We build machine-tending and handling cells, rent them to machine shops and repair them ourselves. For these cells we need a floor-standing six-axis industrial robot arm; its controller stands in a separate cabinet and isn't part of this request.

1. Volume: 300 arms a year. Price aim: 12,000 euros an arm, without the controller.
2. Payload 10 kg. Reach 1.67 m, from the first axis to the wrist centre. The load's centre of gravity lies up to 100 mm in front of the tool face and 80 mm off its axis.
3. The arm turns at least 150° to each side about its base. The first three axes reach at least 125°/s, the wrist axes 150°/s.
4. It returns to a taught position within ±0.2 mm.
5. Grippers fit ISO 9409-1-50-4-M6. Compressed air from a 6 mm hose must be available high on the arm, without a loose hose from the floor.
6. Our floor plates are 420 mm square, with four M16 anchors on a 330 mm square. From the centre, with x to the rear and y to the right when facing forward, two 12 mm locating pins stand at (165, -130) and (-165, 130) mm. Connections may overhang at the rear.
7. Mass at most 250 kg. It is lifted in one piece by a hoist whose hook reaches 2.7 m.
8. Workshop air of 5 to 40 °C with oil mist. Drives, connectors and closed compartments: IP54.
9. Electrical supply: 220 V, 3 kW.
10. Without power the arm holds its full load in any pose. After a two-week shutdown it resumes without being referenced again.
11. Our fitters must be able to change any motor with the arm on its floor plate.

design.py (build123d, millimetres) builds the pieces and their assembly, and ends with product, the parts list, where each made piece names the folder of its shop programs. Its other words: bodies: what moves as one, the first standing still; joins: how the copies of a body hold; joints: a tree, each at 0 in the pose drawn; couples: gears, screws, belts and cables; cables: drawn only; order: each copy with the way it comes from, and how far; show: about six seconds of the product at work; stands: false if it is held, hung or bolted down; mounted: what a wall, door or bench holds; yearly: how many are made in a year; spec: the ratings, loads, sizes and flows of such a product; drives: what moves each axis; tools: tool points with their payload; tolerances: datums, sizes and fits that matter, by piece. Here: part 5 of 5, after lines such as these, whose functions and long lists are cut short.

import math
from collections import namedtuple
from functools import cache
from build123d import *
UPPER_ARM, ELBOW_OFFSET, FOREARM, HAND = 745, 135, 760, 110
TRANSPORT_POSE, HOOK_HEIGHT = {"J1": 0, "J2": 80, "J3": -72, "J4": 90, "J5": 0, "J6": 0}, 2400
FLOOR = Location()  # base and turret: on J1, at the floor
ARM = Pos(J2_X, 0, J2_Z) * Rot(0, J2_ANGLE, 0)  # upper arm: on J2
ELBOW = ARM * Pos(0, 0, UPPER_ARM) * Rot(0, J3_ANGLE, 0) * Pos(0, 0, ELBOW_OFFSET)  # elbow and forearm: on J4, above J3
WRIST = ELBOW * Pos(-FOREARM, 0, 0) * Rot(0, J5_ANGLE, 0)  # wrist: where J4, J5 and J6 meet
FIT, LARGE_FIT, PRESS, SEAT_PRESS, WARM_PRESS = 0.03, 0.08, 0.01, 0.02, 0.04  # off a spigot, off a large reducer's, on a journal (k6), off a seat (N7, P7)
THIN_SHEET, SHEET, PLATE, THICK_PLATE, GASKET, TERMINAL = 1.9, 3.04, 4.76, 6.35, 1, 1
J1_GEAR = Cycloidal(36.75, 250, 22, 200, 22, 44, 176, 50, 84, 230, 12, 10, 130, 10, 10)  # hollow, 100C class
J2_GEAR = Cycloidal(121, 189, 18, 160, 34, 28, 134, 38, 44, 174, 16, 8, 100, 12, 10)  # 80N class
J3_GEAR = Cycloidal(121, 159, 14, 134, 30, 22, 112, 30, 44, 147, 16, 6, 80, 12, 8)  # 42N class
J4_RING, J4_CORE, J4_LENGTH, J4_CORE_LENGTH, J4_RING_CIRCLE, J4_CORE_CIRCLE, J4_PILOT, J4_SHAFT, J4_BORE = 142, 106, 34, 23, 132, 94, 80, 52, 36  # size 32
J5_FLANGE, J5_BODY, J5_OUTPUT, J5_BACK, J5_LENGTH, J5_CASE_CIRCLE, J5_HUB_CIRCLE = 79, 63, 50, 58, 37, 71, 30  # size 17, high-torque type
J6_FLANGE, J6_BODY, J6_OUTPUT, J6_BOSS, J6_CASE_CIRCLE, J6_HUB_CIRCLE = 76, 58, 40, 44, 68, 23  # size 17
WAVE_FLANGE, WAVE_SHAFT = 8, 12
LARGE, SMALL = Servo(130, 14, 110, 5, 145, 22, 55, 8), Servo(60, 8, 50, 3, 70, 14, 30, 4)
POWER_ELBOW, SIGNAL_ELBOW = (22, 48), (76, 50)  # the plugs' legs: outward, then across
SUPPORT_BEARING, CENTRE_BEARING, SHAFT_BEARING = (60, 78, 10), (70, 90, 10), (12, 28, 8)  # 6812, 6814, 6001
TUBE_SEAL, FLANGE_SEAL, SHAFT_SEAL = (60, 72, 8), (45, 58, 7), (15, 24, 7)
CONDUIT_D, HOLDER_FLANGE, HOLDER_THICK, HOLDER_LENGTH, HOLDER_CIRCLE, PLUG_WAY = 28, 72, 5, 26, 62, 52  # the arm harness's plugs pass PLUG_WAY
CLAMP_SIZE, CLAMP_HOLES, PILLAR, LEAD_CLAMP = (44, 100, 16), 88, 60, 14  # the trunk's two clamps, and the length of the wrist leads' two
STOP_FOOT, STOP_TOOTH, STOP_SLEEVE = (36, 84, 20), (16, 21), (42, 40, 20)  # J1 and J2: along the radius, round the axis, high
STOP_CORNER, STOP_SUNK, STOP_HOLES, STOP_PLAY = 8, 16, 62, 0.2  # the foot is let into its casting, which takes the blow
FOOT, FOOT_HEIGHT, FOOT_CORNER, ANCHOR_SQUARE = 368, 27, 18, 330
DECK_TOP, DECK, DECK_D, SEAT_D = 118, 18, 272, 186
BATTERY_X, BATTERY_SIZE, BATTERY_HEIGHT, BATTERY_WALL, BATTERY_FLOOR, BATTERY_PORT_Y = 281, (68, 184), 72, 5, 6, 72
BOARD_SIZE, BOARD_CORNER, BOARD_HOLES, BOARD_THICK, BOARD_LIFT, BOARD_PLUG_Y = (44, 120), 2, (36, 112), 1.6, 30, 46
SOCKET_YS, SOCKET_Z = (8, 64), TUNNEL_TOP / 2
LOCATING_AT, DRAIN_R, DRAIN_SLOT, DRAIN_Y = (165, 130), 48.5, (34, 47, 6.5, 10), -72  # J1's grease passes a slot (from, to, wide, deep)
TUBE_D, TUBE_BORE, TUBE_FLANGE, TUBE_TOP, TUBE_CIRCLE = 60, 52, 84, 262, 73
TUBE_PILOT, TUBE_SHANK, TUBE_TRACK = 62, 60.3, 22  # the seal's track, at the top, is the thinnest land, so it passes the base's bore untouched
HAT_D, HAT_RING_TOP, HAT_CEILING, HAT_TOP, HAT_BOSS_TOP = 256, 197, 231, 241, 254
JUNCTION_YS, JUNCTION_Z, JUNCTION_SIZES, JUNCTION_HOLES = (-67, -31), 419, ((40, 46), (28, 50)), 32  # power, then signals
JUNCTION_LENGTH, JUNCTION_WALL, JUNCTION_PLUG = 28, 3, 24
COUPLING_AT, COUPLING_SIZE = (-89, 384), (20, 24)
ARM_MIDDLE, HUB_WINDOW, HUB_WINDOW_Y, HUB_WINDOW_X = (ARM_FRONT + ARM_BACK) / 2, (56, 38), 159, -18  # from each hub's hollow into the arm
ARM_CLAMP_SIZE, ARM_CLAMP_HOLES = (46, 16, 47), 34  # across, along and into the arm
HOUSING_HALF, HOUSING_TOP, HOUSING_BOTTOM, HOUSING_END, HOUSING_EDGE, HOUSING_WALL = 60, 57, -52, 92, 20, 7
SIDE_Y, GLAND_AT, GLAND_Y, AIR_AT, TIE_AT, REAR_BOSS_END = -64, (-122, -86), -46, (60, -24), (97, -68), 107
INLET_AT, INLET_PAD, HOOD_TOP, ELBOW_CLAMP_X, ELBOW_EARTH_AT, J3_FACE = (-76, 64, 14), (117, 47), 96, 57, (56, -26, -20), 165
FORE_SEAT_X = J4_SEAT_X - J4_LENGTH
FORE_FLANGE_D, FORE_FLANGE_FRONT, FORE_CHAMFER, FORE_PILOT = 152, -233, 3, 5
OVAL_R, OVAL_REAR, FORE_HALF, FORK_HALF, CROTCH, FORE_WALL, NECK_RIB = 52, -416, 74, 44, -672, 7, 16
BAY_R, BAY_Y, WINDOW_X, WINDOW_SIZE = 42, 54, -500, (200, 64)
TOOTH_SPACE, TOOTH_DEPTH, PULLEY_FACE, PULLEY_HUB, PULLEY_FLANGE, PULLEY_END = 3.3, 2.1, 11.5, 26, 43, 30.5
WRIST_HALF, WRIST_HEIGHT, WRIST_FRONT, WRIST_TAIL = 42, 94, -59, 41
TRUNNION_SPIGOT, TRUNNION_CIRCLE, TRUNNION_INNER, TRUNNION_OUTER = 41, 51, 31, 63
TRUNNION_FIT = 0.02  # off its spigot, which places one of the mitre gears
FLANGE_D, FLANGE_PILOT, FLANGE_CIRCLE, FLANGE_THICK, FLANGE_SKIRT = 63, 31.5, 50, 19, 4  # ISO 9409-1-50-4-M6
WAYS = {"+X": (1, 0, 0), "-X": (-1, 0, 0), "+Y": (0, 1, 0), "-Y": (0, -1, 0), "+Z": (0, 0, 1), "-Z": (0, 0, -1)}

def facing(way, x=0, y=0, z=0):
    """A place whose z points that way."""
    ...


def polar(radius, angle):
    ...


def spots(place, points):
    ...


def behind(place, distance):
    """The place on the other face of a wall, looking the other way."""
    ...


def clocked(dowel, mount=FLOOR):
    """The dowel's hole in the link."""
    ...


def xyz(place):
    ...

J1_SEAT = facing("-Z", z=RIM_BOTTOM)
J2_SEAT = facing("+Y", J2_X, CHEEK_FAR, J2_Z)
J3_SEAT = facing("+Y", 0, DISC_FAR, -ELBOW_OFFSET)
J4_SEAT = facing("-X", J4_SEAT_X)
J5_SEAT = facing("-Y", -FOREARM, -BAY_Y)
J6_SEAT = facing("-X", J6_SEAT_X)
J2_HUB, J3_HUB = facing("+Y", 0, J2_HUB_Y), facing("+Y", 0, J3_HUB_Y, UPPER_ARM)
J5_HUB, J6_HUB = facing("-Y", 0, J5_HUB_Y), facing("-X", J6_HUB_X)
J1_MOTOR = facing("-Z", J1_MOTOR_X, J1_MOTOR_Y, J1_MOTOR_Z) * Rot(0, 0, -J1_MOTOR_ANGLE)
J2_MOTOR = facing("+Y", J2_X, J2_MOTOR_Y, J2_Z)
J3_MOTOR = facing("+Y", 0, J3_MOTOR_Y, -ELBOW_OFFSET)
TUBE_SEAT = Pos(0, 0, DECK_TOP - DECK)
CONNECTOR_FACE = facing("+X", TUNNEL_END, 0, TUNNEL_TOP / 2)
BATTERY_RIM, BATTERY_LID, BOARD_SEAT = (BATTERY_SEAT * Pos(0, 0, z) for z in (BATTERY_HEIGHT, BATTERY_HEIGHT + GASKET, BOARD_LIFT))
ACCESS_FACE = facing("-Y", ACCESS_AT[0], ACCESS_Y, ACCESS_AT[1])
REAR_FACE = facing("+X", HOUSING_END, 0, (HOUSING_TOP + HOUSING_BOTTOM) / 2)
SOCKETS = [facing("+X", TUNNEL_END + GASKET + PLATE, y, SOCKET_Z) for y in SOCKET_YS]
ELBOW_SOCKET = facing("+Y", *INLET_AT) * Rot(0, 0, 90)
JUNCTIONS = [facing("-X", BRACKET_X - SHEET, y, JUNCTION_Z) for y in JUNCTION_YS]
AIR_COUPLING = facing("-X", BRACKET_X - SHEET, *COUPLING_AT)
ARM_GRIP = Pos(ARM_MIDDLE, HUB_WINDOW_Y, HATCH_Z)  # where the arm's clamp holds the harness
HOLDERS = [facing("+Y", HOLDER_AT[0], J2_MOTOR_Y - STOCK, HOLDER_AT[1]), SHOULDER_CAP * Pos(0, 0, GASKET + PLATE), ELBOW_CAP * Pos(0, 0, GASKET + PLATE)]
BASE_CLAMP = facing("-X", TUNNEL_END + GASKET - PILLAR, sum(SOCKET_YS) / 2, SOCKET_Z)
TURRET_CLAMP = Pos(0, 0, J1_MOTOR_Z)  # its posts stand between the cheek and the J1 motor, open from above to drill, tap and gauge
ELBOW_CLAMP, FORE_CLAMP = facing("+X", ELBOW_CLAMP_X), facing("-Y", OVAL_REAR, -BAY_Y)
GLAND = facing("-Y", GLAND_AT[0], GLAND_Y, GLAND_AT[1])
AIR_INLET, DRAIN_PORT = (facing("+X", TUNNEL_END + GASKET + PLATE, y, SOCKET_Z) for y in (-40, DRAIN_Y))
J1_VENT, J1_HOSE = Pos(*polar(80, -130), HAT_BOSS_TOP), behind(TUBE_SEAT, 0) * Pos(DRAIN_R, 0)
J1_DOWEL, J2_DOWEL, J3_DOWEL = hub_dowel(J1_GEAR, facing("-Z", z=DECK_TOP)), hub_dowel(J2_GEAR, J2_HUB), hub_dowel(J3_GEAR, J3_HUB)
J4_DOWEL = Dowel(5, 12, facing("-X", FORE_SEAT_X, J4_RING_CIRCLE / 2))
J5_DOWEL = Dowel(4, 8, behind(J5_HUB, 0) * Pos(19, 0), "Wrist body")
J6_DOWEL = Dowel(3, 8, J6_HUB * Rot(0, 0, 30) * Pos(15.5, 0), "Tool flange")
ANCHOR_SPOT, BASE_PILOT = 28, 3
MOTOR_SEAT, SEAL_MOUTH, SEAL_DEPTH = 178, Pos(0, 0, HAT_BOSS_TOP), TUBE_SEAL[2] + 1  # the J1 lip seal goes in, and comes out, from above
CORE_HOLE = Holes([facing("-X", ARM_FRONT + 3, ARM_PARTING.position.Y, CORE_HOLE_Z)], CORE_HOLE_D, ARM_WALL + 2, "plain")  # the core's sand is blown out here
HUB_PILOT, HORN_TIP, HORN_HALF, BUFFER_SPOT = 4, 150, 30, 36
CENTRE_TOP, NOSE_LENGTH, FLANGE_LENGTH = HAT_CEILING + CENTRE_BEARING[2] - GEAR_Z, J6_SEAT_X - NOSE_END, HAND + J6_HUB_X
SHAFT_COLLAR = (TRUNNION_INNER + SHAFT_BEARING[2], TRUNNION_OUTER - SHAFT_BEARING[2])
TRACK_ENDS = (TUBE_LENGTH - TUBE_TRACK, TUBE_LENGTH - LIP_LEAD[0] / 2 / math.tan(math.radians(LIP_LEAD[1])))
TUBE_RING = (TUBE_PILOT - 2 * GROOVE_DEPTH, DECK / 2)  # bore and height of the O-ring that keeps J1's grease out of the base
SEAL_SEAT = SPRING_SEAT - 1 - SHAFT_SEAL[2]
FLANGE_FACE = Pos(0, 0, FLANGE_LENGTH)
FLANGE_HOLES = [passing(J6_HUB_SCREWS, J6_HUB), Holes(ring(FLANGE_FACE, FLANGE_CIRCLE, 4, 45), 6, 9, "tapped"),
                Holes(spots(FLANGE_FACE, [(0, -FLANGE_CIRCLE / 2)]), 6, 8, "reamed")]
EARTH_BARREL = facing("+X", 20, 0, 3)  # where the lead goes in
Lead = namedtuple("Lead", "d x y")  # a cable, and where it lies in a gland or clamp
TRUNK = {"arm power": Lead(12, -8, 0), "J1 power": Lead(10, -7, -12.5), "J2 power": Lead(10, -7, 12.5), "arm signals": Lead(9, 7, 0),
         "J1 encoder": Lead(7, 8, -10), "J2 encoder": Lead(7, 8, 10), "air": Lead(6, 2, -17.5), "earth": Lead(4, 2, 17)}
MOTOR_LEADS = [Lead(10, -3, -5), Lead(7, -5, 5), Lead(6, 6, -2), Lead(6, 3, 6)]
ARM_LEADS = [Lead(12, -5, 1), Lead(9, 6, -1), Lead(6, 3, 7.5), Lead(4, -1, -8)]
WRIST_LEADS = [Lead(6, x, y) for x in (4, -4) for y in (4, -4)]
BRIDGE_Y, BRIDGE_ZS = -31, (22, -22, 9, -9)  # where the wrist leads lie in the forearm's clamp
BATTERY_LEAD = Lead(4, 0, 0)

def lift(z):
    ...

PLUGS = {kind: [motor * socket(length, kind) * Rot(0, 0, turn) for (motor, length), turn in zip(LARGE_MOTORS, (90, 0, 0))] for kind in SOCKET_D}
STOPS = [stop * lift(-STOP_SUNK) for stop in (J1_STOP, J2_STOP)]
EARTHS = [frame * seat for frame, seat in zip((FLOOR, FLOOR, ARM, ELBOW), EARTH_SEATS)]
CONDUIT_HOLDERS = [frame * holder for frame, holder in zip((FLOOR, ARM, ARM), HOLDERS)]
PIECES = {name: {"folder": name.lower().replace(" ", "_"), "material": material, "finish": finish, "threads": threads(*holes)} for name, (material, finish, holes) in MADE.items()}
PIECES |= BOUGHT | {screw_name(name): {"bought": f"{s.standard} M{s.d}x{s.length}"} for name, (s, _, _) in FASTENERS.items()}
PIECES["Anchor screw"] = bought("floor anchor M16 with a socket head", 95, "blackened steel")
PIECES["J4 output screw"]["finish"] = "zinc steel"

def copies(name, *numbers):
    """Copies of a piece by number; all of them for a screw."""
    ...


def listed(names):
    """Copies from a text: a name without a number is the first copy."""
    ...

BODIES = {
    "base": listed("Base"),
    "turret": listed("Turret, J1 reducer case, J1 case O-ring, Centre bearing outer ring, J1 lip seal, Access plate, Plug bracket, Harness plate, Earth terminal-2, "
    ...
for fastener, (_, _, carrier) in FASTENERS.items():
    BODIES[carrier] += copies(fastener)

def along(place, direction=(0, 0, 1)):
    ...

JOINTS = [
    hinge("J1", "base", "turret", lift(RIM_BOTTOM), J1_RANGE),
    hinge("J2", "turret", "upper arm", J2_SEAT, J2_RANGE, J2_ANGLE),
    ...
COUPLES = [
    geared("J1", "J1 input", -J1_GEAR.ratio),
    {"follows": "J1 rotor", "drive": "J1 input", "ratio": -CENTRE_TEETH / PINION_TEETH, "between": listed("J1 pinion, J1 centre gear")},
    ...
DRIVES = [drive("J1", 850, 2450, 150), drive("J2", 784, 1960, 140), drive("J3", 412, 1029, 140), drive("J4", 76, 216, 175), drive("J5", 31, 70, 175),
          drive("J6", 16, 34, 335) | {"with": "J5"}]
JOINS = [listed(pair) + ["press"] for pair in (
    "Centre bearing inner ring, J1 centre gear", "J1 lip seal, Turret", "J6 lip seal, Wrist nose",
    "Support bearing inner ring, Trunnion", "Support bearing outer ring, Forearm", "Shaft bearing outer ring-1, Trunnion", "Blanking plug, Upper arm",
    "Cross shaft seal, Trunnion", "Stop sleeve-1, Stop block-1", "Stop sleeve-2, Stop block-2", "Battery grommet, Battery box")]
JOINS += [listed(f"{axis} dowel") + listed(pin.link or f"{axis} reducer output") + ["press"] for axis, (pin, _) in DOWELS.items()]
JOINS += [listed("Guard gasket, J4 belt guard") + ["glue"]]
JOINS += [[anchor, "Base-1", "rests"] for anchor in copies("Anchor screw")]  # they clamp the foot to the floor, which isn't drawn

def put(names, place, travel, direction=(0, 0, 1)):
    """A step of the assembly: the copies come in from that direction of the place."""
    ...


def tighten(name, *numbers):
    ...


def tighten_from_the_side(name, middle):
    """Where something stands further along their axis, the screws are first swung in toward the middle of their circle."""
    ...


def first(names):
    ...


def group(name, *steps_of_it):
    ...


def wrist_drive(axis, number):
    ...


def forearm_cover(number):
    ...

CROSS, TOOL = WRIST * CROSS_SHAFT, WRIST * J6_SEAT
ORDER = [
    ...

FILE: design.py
    put("Wrist pulley", CROSS, 25), put("Shaft washer-2", CROSS, 5), tighten("Cross pulley screw"), *wrist_drive("J5", 1), *wrist_drive("J6", 2),
    {"put": listed("Elbow cable clamp"), "path": [along(ELBOW, move) for move in ((0, 0, 6), (0, -20, 0), (50, 0, 0))]}, tighten("Elbow clamp screw"),
    put("Elbow socket", J2_SEAT, 16), tighten("Elbow socket screw"), put("Earth terminal-4", EARTHS[3], 45), tighten("Elbow earth screw"),
    put("Forearm cable clamp", ELBOW * FORE_CLAMP, 55), tighten("Forearm clamp screw"), *forearm_cover(1), *forearm_cover(2),
    put("Rear gasket", ELBOW * REAR_FACE, 20), put("Rear cover", ELBOW * REAR_FACE, 20), tighten("Rear cover screw"),
    put("Top gasket", ELBOW, 10), put("Top plate", ELBOW, 10), tighten("Top plate screw"),
    put("Plug bracket", FLOOR, 30), tighten("Plug bracket screw"), put("Earth terminal-2", FLOOR, 120), tighten("Turret earth screw"),
    put("Arm power socket, Arm signal socket, Air coupling", FLOOR, 100), tighten("Junction screw"), put("Arm power plug, Arm signal plug", JUNCTIONS[0], 16),
    put("Grease plug-4, Grease plug-5", J2_SEAT, 10), put("Earth terminal-3", J2_SEAT, 65), tighten("Arm earth screw"),
    put("Shoulder gasket, Elbow gasket", J2_SEAT, 10), put("Shoulder cap, Elbow cap", J2_SEAT, 10), tighten("Shoulder cap screw"), tighten("Elbow cap screw"),
    group("arm clamp", first("Arm cable clamp"), put("Arm hatch", J2_SEAT, 10), tighten("Arm clamp screw")),
    put("Hatch gasket", J2_SEAT, 10), put("@arm clamp", J2_SEAT, 55), tighten("Arm hatch screw"), put("Blanking plug", ARM * CORE_HOLE.places[0], 10),
    *[put(f"Conduit swivel flange-{k}, Conduit swivel sleeve-{k}", J2_SEAT, 10) for k in (1, 2)], tighten("Arm holder screw"),
    put("Elbow plug", J2_SEAT, 20), tighten("Hood screw"),
    put("Access plate", ACCESS_FACE, 10), tighten("Access plate screw"),
    group("connector plate", first("Connector plate"), put("Power socket, Signal socket", CONNECTOR_FACE, 16), tighten("Socket screw"),
          put("Air fitting-1, Grease drain port", CONNECTOR_FACE, 10), put("Clamp pillar-1, Clamp pillar-2", BASE_CLAMP, 10), put("Trunk clamp-1", BASE_CLAMP, 10),
          tighten("Base clamp screw")),
    put("Connector gasket", CONNECTOR_FACE, 10), put("@connector plate", CONNECTOR_FACE, 90), tighten("Connector plate screw"),
    put("Box gasket", FLOOR, 10), put("Battery box", FLOOR, 10), tighten("Battery box screw"), put("Battery grommet", FLOOR, 75),
    put("Battery board", FLOOR, 50), tighten("Board screw"), put("Lid gasket", FLOOR, 10), put("Battery lid", FLOOR, 10), tighten("Battery lid screw"),
    *tighten_from_the_side("Anchor screw", FLOOR),
]


def cable(d, *points, finish="black rubber"):
    """Through points (body, position) or (body, position, direction); without one it heads from the point before toward the next."""
    way = []
    for k, (body, at, *heading) in enumerate(points):
        if not heading:
            heading = [(at - points[k - 1][1]).normalized() + (points[k + 1][1] - at).normalized()]
        way.append([body, [round(v, 1) for v in at], [round(v, 3) for v in heading[0].normalized()]])
    return {"d": d, "finish": finish, "through": way}


def on(body, frame, *points):
    """Points of a cable's way, (x, y, z) or (x, y, z, direction), in a frame of that body."""
    return [(body, (frame * Pos(*p[:3])).position, *[Vector(along(frame, WAYS.get(w, w))) for w in p[3:]]) for p in points]


def beside(way, lead, side=(1, 0, 0)):
    """The same way shifted across its run, for one cable of a bundle; the lead's x starts out toward that side."""
    side, shifted = Vector(side), []
    for body, at, heading in cable(0, *way)["through"]:
        heading = Vector(heading)
        side = (side - heading * side.dot(heading)).normalized()
        shifted.append((body, Vector(at) + side * lead.x + heading.cross(side) * lead.y, heading))
    return shifted


def plug_end(kind, number):
    out, across = POWER_ELBOW if kind == "power" else SIGNAL_ELBOW
    return on("elbow" if number == 3 else "turret", PLUGS[kind][number - 1], (across, 0, out, "-X"))


def into_junction(number):
    return on("turret", JUNCTIONS[number - 1], (0, -JUNCTION_SIZES[number - 1][1] / 2, JUNCTION_LENGTH / 2, "+Y"))


def out_of_junction(number, y=0):
    return on("turret", JUNCTIONS[number - 1], (0, y, JUNCTION_LENGTH + JUNCTION_PLUG, "+Z"))


def inlet(x, z):
    """A place on the back of the elbow's socket, from its middle."""
    return on("elbow", ELBOW, (INLET_AT[0] + x, INLET_AT[1] - 12, INLET_AT[2] + z, "-Y"))


def through(body, seal, lead, *heights):
    """Straight through its hole in a gland or clamp."""
    return on(body, seal, *[(lead.x, lead.y, z, "+Z" if heights[0] < heights[-1] else "-Z") for z in heights])


def trunk(name, socket_y, *end, finish="black rubber"):
    """From a base socket through the first clamp, round the slack loop and up the tube, where it has 1.1 m to twist, to the turret's clamp and on."""
    lead = TRUNK[name]
    start = on("base", FLOOR, (SOCKET_BACK, socket_y, SOCKET_Z - lead.y, "-X")) + through("base", BASE_CLAMP, lead, 0, CLAMP_SIZE[2])
    return cable(lead.d, *start, *up_the_tube(lead), *end, finish=finish)


def up_the_tube(lead):
    return beside(BASE_LOOP, lead, (0, 1, 0))[1:-1] + through("turret", TURRET_CLAMP, lead, 0, CLAMP_SIZE[2])


def up_the_arm(lead):
    """Gripped at the turret's holder, the arm's clamp and the elbow's plug only: 0.93 m twists with J2, and 0.68 m with J3."""
    way, cut_at = beside(SHOULDER_LOOP + ARM_RUN + ELBOW_LOOP, lead), len(SHOULDER_LOOP) + len(ARM_RUN) // 2
    return way[:cut_at] + through("upper arm", ARM * ARM_GRIP, lead, -ARM_CLAMP_SIZE[1] / 2, ARM_CLAMP_SIZE[1] / 2) + way[cut_at:]


def coil(lead, z):
    """One of the four wrist leads in the forearm's neck: out from the sleeve, round the J4 axis, and off toward its hole in the clamp."""
    start, end = (math.degrees(math.atan2(v, u)) % 360 for u, v in ((lead.x, lead.y), (BRIDGE_Y, z)))
    (x, _, begun), (beyond, wide, left) = COIL_ENTRY[-1], COIL_EXIT
    sweep = end - COIL_END + 360 * COIL_TURNS - start - begun
    count = round(sweep / 45)
    turns = COIL_ENTRY + [(x - COIL_PITCH * sweep * k / count / 360, COIL_R, begun + sweep * k / count) for k in range(1, count + 1)]
    return [(x, *polar(radius, start + angle)) for x, radius, angle in turns] + [(turns[-1][0] - beyond, *polar(wide, end - left))]


def wrist_lead(index, *end):
    """From the elbow's socket round to its rear clamp; then free for 0.95 m or more, through the J4 sleeve and the coil, to the forearm's clamp; and on to a wrist motor."""
    lead, z = WRIST_LEADS[index], BRIDGE_ZS[index]
    y = lead.x
    hole, run = Vector(ELBOW_CLAMP_X + LEAD_CLAMP / 2, y, lead.y), Vector(0, 3 * y, 34) if lead.y > 0 else Vector(0, 0, 38)
    bend = [tuple(hole + run / 2 + run / 2 * c + Vector(run.length / 2 * s, 0, 0)) for c, s in (polar(1, a) for a in (0, 45, 90, 135))]
    back = on("elbow", ELBOW, (-38 - 2 * y, 32, 20 + lead.y), (-4, 12 + bend[0][1], 27 + lead.y), (*bend[0], "+X"), *bend[1:])
    ahead = on("forearm", ELBOW, (FORE_SEAT_X + 4, y, lead.y, "-X"), *coil(lead, z), *[(OVAL_REAR + side * LEAD_CLAMP / 2, BRIDGE_Y, z, "-X") for side in (1, -1)], *end)
    return cable(lead.d, *inlet(30 - 2 * y, 5 + lead.y), *back, *through("elbow", ELBOW * ELBOW_CLAMP, lead, LEAD_CLAMP / 2, -LEAD_CLAMP / 2),
                 *on("elbow", ELBOW, (-100, y, lead.y, "-X")), *ahead)


def elbow_lead(lead, *end):
    """From the elbow's socket, behind the J4 sleeve and out of the gland, to the J3 or J4 motor."""
    way = on("elbow", ELBOW, (lead.x - 96, 26 + lead.y, lead.y - 3), (lead.x - 100, 16 + lead.y, -32, (-0.25, 0, -1)), (GLAND_AT[0] + lead.x + 3, 6 + lead.y, GLAND_AT[1] + lead.y + 11))
    return cable(lead.d, *inlet(lead.x - 20, lead.y - 6), *way, *through("elbow", ELBOW * GLAND, lead, -20, 24), *end)


def under_j3_motor(y, *points):
    """Points by radius and angle from J3."""
    return on("elbow", ELBOW * Pos(0, 0, -ELBOW_OFFSET), *[(polar(*p)[0], y, polar(*p)[1]) for p in points])


SOCKET_BACK = SOCKETS[0].position.X - 12
POWER_Y, SIGNAL_Y = SOCKET_YS[0] + 9, SOCKET_YS[1] - 9
BASE_LOOP = on("base", BASE_CLAMP, (0, 0, CLAMP_SIZE[2], "+Z")) + on(
    "base", FLOOR, (150, 52, 58), (60, 112, 42), *[(*polar(142, a), 42) for a in range(110, 270, 40)], (0, -142, 42, "+X"), (42, -125, 42), (59, -83, 42),
    (41, -41, 42, (-1, 1, 0)), (12, -12, 59),
    (0, 0, TUBE_SEAT.position.Z, "+Z"), (0, 0, TUBE_TOP, "+Z"))
# The wrist leads are heat set to a loose, greased coil, which winds and unwinds as J4 turns.
COIL_R, COIL_PITCH, COIL_TURNS, COIL_END = 28, 30, 4, 100  # it ends so many degrees short of the lead's hole in the clamp
COIL_ENTRY = [(-235, 15, 30), (-252, 25, 80), (-262, COIL_R, 115)]  # x, radius, angle turned
COIL_EXIT = (9, 31, 28)  # beyond the last turn, radius, angle left to turn
# The conduit meets each of J2 and J3 on its axis, in a swivel, so that it keeps its shape and doesn't twist.
SHOULDER_LOOP = (on("turret", HOLDERS[0], (0, 0, -PLATE, "+Z"), (0, 0, HOLDER_LENGTH, "+Z"))
                 + on("turret", FLOOR, (-23, 140, 345, "+Y"), (-23, 222, 345, "+Y"), (-86.5, 322, 422.5, (-127, 0, 155)))
                 + on("shoulder conduit", CONDUIT_HOLDERS[1], (0, 0, HOLDER_LENGTH, "-Z"), (0, 0, 8, "-Z")))
ARM_RUN = on("upper arm", ARM, (-6, HUB_WINDOW_Y + 2, 42, (-0.2, 0, 1)), (HUB_WINDOW_X, HUB_WINDOW_Y, 105), (ARM_MIDDLE, HUB_WINDOW_Y, 240), (ARM_MIDDLE, HUB_WINDOW_Y, 530),
             (HUB_WINDOW_X, HUB_WINDOW_Y, UPPER_ARM - 85), (-7, HUB_WINDOW_Y + 2, UPPER_ARM - 42, (0.2, 0, 1)))
EARTH_LOOP = on("upper arm", ARM, (-22, 170, -8), (-70, 168, -20), (-62, 168, -58), (0, 168, -84), (62, 168, -62), (70, 170, -30), (50, 172, -18, "-X"), (30, 153, -18, "-Y"))
REACH = (INLET_AT[0], 0, INLET_AT[2] + ELBOW_OFFSET)  # from J3 to the elbow's socket
ELBOW_LOOP = (on("elbow conduit", CONDUIT_HOLDERS[2], (0, 0, 8, "+Z"), (0, 0, HOLDER_LENGTH, "+Z"))
              + on("elbow", ELBOW, (REACH[0] / 2, 308, REACH[2] / 2 - ELBOW_OFFSET, REACH), (INLET_AT[0], 221, INLET_AT[2], "-Y"))
              + on("elbow", ELBOW * ELBOW_SOCKET, (0, 0, HOOD_TOP, "-Z")))
J3_SLEEVE = (on("elbow", ELBOW, (-118, -116, -116, (0.2, -0.5, -1))) + under_j3_motor(-130, (108, 192), (122, 228), (124, 268))
             + on("elbow", ELBOW, (52, -134, -252, (1, -0.1, 0.35))))
J4_SLEEVE = on("elbow", ELBOW, (-108, -99, -70, (0.6, -0.6, 0.7)), (-82, -114, -48), (-40, -121, -39, "+X"))

# The controller stands in its own cabinet, with its breaker, the six drivers and the stop button, which drops their contactor and the brakes.
# Motor rails: 3 x 220 V from each driver; rated / peak current J1 and J2 10 / 30 A, J3 7.5 / 22 A, J4 2.8 / 8.4 A, J5 and J6 1.6 / 4.8 A.
# Brake rail: 24 V DC, 4 A, one switched output a brake. Motor phases, brakes and earth share the power socket and the power cables.
# Earth: to base, turret, upper arm and elbow by a lead and screw each, and to the forearm by its motors' earth cores.
# Encoder rail: 5 V DC, 1.2 A, from the drivers, with one shielded RS-485 pair an encoder, in the signal socket and the encoder cables.
# Backup rail: 3.6 V, under 1 mA, from the battery board into the signal socket; it keeps the encoders' turn counts.
# The trunk runs straight to J1 and J2, and to the two sockets on the turret; the arm harness runs from these to the elbow's socket, which feeds J3 to J6.
# The phases of J1 to J3 have 40 A poles in the base's, the turret's and the elbow's connector, and cores of 4 mm2 (J1, J2) and 2.5 mm2 (J3).
# J4 to J6 (0.75 mm2) and the brakes have 10 A poles: 21 at the base, and 17 at the turret and the elbow.
# All moving cables are robot cable for 180 degrees of twist a metre, each way.
GREEN, BLUE = "green plastic", "blue plastic"
CABLES = [
    trunk("J1 power", POWER_Y, *on("turret", FLOOR, (8, -12, 311), (28, -9, 329), (89, -8, 330), (145, 32, 327), (156, 91, 323), (162, 116, 337)),
          *plug_end("power", 1)),  # J1 motor and brake
    trunk("J1 encoder", SIGNAL_Y, *on("turret", FLOOR, (20, -3, 306), (47, -2, 317), (127, 3, 321), (162, 46, 339), (166, 93, 345), (180, 120, 356)),
          *plug_end("signal", 1)),  # J1 encoder
    trunk("J2 power", POWER_Y, *on("turret", FLOOR, (-30, -26, 342), (-44, -84, 388)), *plug_end("power", 2)),  # J2 motor and brake
    trunk("J2 encoder", SIGNAL_Y, *on("turret", FLOOR, (-4, 1, 320), (-13, -89, 371), (-17, -119, 389)), *plug_end("signal", 2)),  # J2 encoder
    trunk("arm power", POWER_Y, *on("turret", FLOOR, (11, -63, 375), (14, -85, 440), (31, -81, 473), (61, -75, 484), (90, -69, 470)),
          *into_junction(1)),  # J3 to J6 motors and brakes
    trunk("arm signals", SIGNAL_Y, *on("turret", FLOOR, (15, -4, 339), (33, -14, 448), (46, -19, 471), (67, -25, 479), (92, -30, 467)), *into_junction(2)),  # J3 to J6 encoders
    trunk("earth", POWER_Y + 4, *on("turret", FLOOR, (-2, 8, 320), (40, -52, 360)), *on("turret", EARTHS[1] * EARTH_BARREL, (0, 0, 0, "-Z")), finish=GREEN),  # turret's earth
    cable(TRUNK["air"].d, *on("base", AIR_INLET, (0, 0, -6, "-Z")), *on("base", FLOOR, (230, -10, 88)), *up_the_tube(TRUNK["air"]), *on("turret", FLOOR, (24, -50, 350)),
          *on("turret", AIR_COUPLING, (0, 0, COUPLING_SIZE[1], "-Z")), finish=BLUE),  # tool air, to the turret
    cable(4, *on("base", EARTHS[0] * EARTH_BARREL, (0, 0, 0, "+Z")), *on("base", FLOOR, (200, -30, 96), (SOCKET_BACK, SOCKET_YS[0], SOCKET_Z + 32, "+X")),
          finish=GREEN),  # base's earth, to the power socket's earth contact
    cable(BATTERY_LEAD.d, *on("base", BOARD_SEAT, (0, BOARD_PLUG_Y, BOARD_THICK + 7, "+Z"), *[(0, 59 - y, 10 + z) for y, z in (polar(13, a) for a in (45, 90, 135))],
                              *[(0, BATTERY_PORT_Y, z, "-Z") for z in (8, -50)]),
          *on("base", FLOOR, (SOCKET_BACK, SOCKET_YS[1] + 6, SOCKET_Z + 26, "+X"))),  # battery lead
    cable(6, *on("base", J1_HOSE, (0, 0, 14, "+Z")), *on("base", FLOOR, (76, -8, 60, (1, -0.4, 0)), (200, DRAIN_Y + 8, SOCKET_Z)), *on("base", DRAIN_PORT, (0, 0, -6, "+Z")),
          finish="white plastic"),  # J1 grease hose
    cable(CONDUIT_D, *SHOULDER_LOOP),  # divisible conduit round J2
    cable(CONDUIT_D, *ELBOW_LOOP),  # divisible conduit round J3
    cable(ARM_LEADS[0].d, *out_of_junction(1), *on("turret", FLOOR, (-6, -46, 384)), *up_the_arm(ARM_LEADS[0])),  # arm power
    cable(ARM_LEADS[1].d, *out_of_junction(2), *on("turret", FLOOR, (2, -28, 388)), *up_the_arm(ARM_LEADS[1])),  # arm signals
    cable(ARM_LEADS[2].d, *on("turret", AIR_COUPLING, (COUPLING_SIZE[0] / 2, 0, 14, "+X")), *on("turret", FLOOR, (76, -52, 384, "-X"), (6, -38, 368)),
          *up_the_arm(ARM_LEADS[2]), finish=BLUE),  # tool air, up the arm
    cable(ARM_LEADS[3].d, *out_of_junction(1, -12), *on("turret", FLOOR, (-8, -44, 398)), *beside(SHOULDER_LOOP, ARM_LEADS[3]), *EARTH_LOOP,
          *on("upper arm", EARTHS[2] * EARTH_BARREL, (0, 0, 0, "-Z")), finish=GREEN),  # upper arm's earth, from the arm power plug's earth contact
    cable(4, *inlet(8, -6), *on("elbow", ELBOW, (-40, 10, 14), (10, -24, 22), (ELBOW_EARTH_AT[0] - 12, ELBOW_EARTH_AT[1], 16, "+X")),
          *on("elbow", EARTHS[3] * EARTH_BARREL, (0, 0, 0, "-Z")), finish=GREEN),  # elbow's earth, from its socket's earth contact

    cable(6, *inlet(8, 8), *on("elbow", ELBOW, (-40, 0, 26), (AIR_AT[0] - 28, AIR_AT[1], 23, "+X"), (*AIR_AT, 50, "+Z"), (*AIR_AT, HOUSING_TOP, "+Z")), finish=BLUE),  # tool air
    elbow_lead(MOTOR_LEADS[0], *beside(J3_SLEEVE, Lead(10, 3.6, 0)), *plug_end("power", 3)),  # J3 motor and brake
    elbow_lead(MOTOR_LEADS[1], *beside(J3_SLEEVE, Lead(7, -5, 0)), *under_j3_motor(-160, (146, 316)), *plug_end("signal", 3)),  # J3 encoder
    elbow_lead(MOTOR_LEADS[2], *beside(J4_SLEEVE, Lead(6, 3.1, 0), (0, 1, 0)), *on("elbow", ELBOW, (5, -112, -35, "+X"))),  # J4 motor and brake
    elbow_lead(MOTOR_LEADS[3], *beside(J4_SLEEVE, Lead(6, -3.1, 0), (0, 1, 0)), *on("elbow", ELBOW, (5, -130, -35, "+X"))),  # J4 encoder
    cable(20, *J3_SLEEVE),  # conduit over the J3 motor's two leads
    cable(15, *J4_SLEEVE),  # conduit over the J4 motor's two leads
    wrist_lead(0, (-472, -28, 36, (-1, 0.2, 0)), (-521, 10, 37, (-0.3, 1, 0)), (-525, 31, 16, "-Z")),  # J5 motor and brake
    wrist_lead(1, (-472, -28, -36, (-1, 0.2, 0)), (-521, 10, -37, (-0.3, 1, 0)), (-525, 31, -16, "+Z")),  # J5 encoder
    wrist_lead(2, (-437.5, BRIDGE_Y, 9, "-X")),  # J6 motor and brake
    wrist_lead(3, (-437.5, BRIDGE_Y, -9, "-X")),  # J6 encoder
]


def held(*seats, datums=(), more=()):
    """Drawing tolerances: round faces (place at the mouth, diameter, band, position zone if any); datums are places on faces A and B."""
    features = [{"at": xyz(place * lift(-1.5)), "d": d, "size": band, "ra": 1.6} | ({"position": zone[0]} if zone else {}) for place, d, band, *zone in seats]
    return {"general": "ISO 2768-mK", "features": features + list(more)} | ({"datums": [xyz(place) for place in datums]} if datums else {})


def stop_flanks(place, less=0):
    """The four sides of a stop's foot, or of its pocket: together they use up no more than the play."""
    x, y = ((size - less) / 2 for size in STOP_FOOT[:2])
    return [{"at": xyz(p), "place": STOP_PLAY / 4} for p in spots(place * lift(STOP_SUNK / 2), [(x, 0), (-x, 0), (0, y), (0, -y)])]


def dowel_hole(pin, mount=FLOOR):
    return clocked(pin, mount).places[0], pin.d, "H7", 0.1


TOLERANCES = {
    "Base": held((lift(DECK_TOP + BASE_PILOT), J1_GEAR.output, "H7"), (lift(DECK_TOP - 4), TUBE_PILOT, "H7", 0.05), dowel_hole(J1_DOWEL),
                 datums=[Pos(0, J1_GEAR.output / 2 - 5, DECK_TOP), Pos(0, J1_GEAR.output / 2, DECK_TOP + 1)], more=stop_flanks(STOPS[0])),
    "Stop block": held(more=stop_flanks(FLOOR, STOP_PLAY)),
    "J1 cable tube": held((lift(5), TUBE_PILOT - FIT, "js7"), (lift(TUBE_RING[1] + 1.5), TUBE_RING[0], "h9"),
                          datums=[Pos(TUBE_CIRCLE / 2, 0), Pos((TUBE_PILOT - FIT) / 2, 0, 4)],
                          more=[{"at": [0, 0, TRACK_ENDS[0] + 8], "d": TUBE_D, "size": "h9", "position": 0.05, "ra": 0.4}]),  # the seal's track is plunge ground
    # Keyed hubs are H7 on their shafts, with JS9 keyways.
    "J1 pinion": held((lift(LARGE.shaft_length - 5), LARGE.shaft, "H7")),
    "Motor pulley": held((lift(PULLEY_END - 4), SMALL.shaft, "H7")),
    **{name: held((lift(PULLEY_END - 4), WAVE_SHAFT, "H7")) for name in ("Wrist pulley", "J5 pulley")},
    "J4 pulley": held((facing("-Z"), J4_SHAFT, "H7")),
    # The J1 motor's pilot lies within 0.03 of its place, which keeps the backlash between 0.18 and 0.22.
    "Turret": held((J1_SEAT, J1_GEAR.spigot, "H7"), (behind(J1_MOTOR, 0), LARGE.spigot, "H7", 0.06), (facing("-Z", z=HAT_CEILING), CENTRE_BEARING[1], "H7", 0.04),
                   (SEAL_MOUTH * lift(-3), TUBE_SEAL[1], "H8", 0.06), (J2_SEAT, J2_GEAR.spigot, "H7"), (behind(J2_MOTOR, 0), LARGE.spigot, "H7"),
                   datums=[J1_SEAT * Pos(J1_GEAR.spigot / 2 + 5, 0), J1_SEAT * Pos(-J1_GEAR.spigot / 2, 0, -5)], more=stop_flanks(STOPS[1])),
    "J1 centre gear": held((lift(CENTRE_TOP), CENTRE_BEARING[0] + PRESS, "js6"), (facing("-Z"), J1_GEAR.bore - 2, "H7")),
    "Upper arm": held((behind(J2_HUB, HUB_PILOT), J2_GEAR.output, "H7"), (behind(J3_HUB, HUB_PILOT), J3_GEAR.output, "H7"), dowel_hole(J2_DOWEL), dowel_hole(J3_DOWEL)),
    "Elbow housing": held((J3_SEAT, J3_GEAR.spigot, "H7"), (behind(J3_MOTOR, 0), LARGE.spigot, "H7"), (J4_SEAT, J4_PILOT, "H7")),
    "Forearm": held((J5_SEAT, J5_BODY, "H7"), (facing("+Y", -FOREARM, BAY_Y), SUPPORT_BEARING[1] - WARM_PRESS, "JS6", 0.06),
                    (facing("+X", FORE_SEAT_X + FORE_PILOT), J4_RING, "H7"), dowel_hole(J4_DOWEL)[:3])
    | {"datums": [xyz(J5_SEAT * Pos(0, J5_BODY / 2 + 3)), xyz(J5_SEAT * Pos(0, J5_BODY / 2, -5))]},  # the bearing's seat is held in line with the J5 reducer's
    # The J6 pilot and the cross shaft's bearings are placed from the trunnion's bore, so that the mitre gears' axes miss by 0.095 at the worst.
    "Wrist body": held((facing("+Y", y=WRIST_HALF), TRUNNION_SPIGOT, "H6"), (facing("-Y", y=-WRIST_HALF), J5_OUTPUT, "H6", 0.03), (J6_SEAT, J6_BOSS, "H6", 0.03),
                       dowel_hole(J5_DOWEL), datums=[Pos(TRUNNION_CIRCLE / 2, WRIST_HALF), Pos(TRUNNION_SPIGOT / 2, WRIST_HALF - 5)]),
    "Trunnion": held((lift(BAY_Y - 3), SUPPORT_BEARING[0] + PRESS, "js6"), (lift(TRUNNION_INNER + 4), TRUNNION_SPIGOT - TRUNNION_FIT, "js6"),
                     (lift(SEAL_SEAT + 4), SHAFT_SEAL[1], "H8"), (lift(TRUNNION_INNER + 4), SHAFT_BEARING[1] - SEAT_PRESS, "JS7", 0.02),
                     (lift(SHAFT_COLLAR[1] + 4), SHAFT_BEARING[1], "H7", 0.025),
                     datums=[Pos(TRUNNION_CIRCLE / 2, 0, WRIST_HALF), Pos((TRUNNION_SPIGOT - TRUNNION_FIT) / 2, 0, TRUNNION_INNER + 2.5)]),
    "Cross shaft": held(*[(lift(z + 4), WAVE_SHAFT, "js5") for z in (TRUNNION_INNER, SHAFT_COLLAR[1])], (lift(SEAL_SEAT + 4), SHAFT_SEAL[0], "h8")),
    "Wrist nose": held((lift(NOSE_LENGTH), J6_BODY, "H8")),
    # Recess, rim and pin hole are the fits of ISO 9409-1; they are masked for painting, the rim as far as a tool's recess covers it.
    "Tool flange": held((FLANGE_FACE, FLANGE_PILOT, "H7", 0.04), (FLANGE_FACE, FLANGE_D, "h8", 0.04), (FLANGE_HOLES[-1].places[0], FLANGE_HOLES[-1].d, "H7", 0.1),
                        (facing("-Z", z=-FLANGE_SKIRT), J6_OUTPUT, "H7"), (lift(5), FLANGE_SEAL[0], "h9"), dowel_hole(J6_DOWEL, J6_HUB)),
}

product = {
    "name": "Six-axis industrial robot arm",
    "yearly": 300,
    "pieces": PIECES,
    "bodies": BODIES,
    "joins": JOINS,
    "joints": JOINTS,
    "couples": COUPLES,
    "drives": DRIVES,
    "tools": [{"on": "Tool flange-1", "at": xyz(WRIST * Pos(-HAND, 0, 0)), "payload_kg": 10}],
    "cables": CABLES,
    "order": ORDER,
    "tolerances": TOLERANCES,
    "transport": {"pose_from_zero_marks": TRANSPORT_POSE, "slings_on": copies("Eye bolt", 1, 2, 3), "hook_height": HOOK_HEIGHT},
    "stands": False,
    "mounted": ["Base-1"],
    "show": [
        {"move": {"J2": -42, "J3": 4, "J5": -6}, "seconds": 1.2},
        {"move": {"J1": -50, "J2": -8, "J3": 14, "J4": 60, "J5": 30, "J6": 180}, "seconds": 1.2},
        {"move": {"J1": 100, "J2": -10, "J3": 10, "J4": -70, "J5": 70, "J6": -200}, "seconds": 1.5},
        {"move": {"J2": -48, "J3": -12, "J4": 0, "J5": 16, "J6": -90}, "seconds": 1},
        {"move": {"J1": 0, "J2": 0, "J3": 0, "J5": 0, "J6": 0}, "seconds": 1.4},
    ],
    # IP54 is that of the drives, plugs and covered rooms; the turret is open above, and the floor closes the base
    "spec": {"grams": 207000, "volts": 220, "watts": 3000, "ip": 54, "mates": [["Tool flange-1", "PCD 50"], ["Base-1", f"holes {ANCHOR_SQUARE}"]]},
}
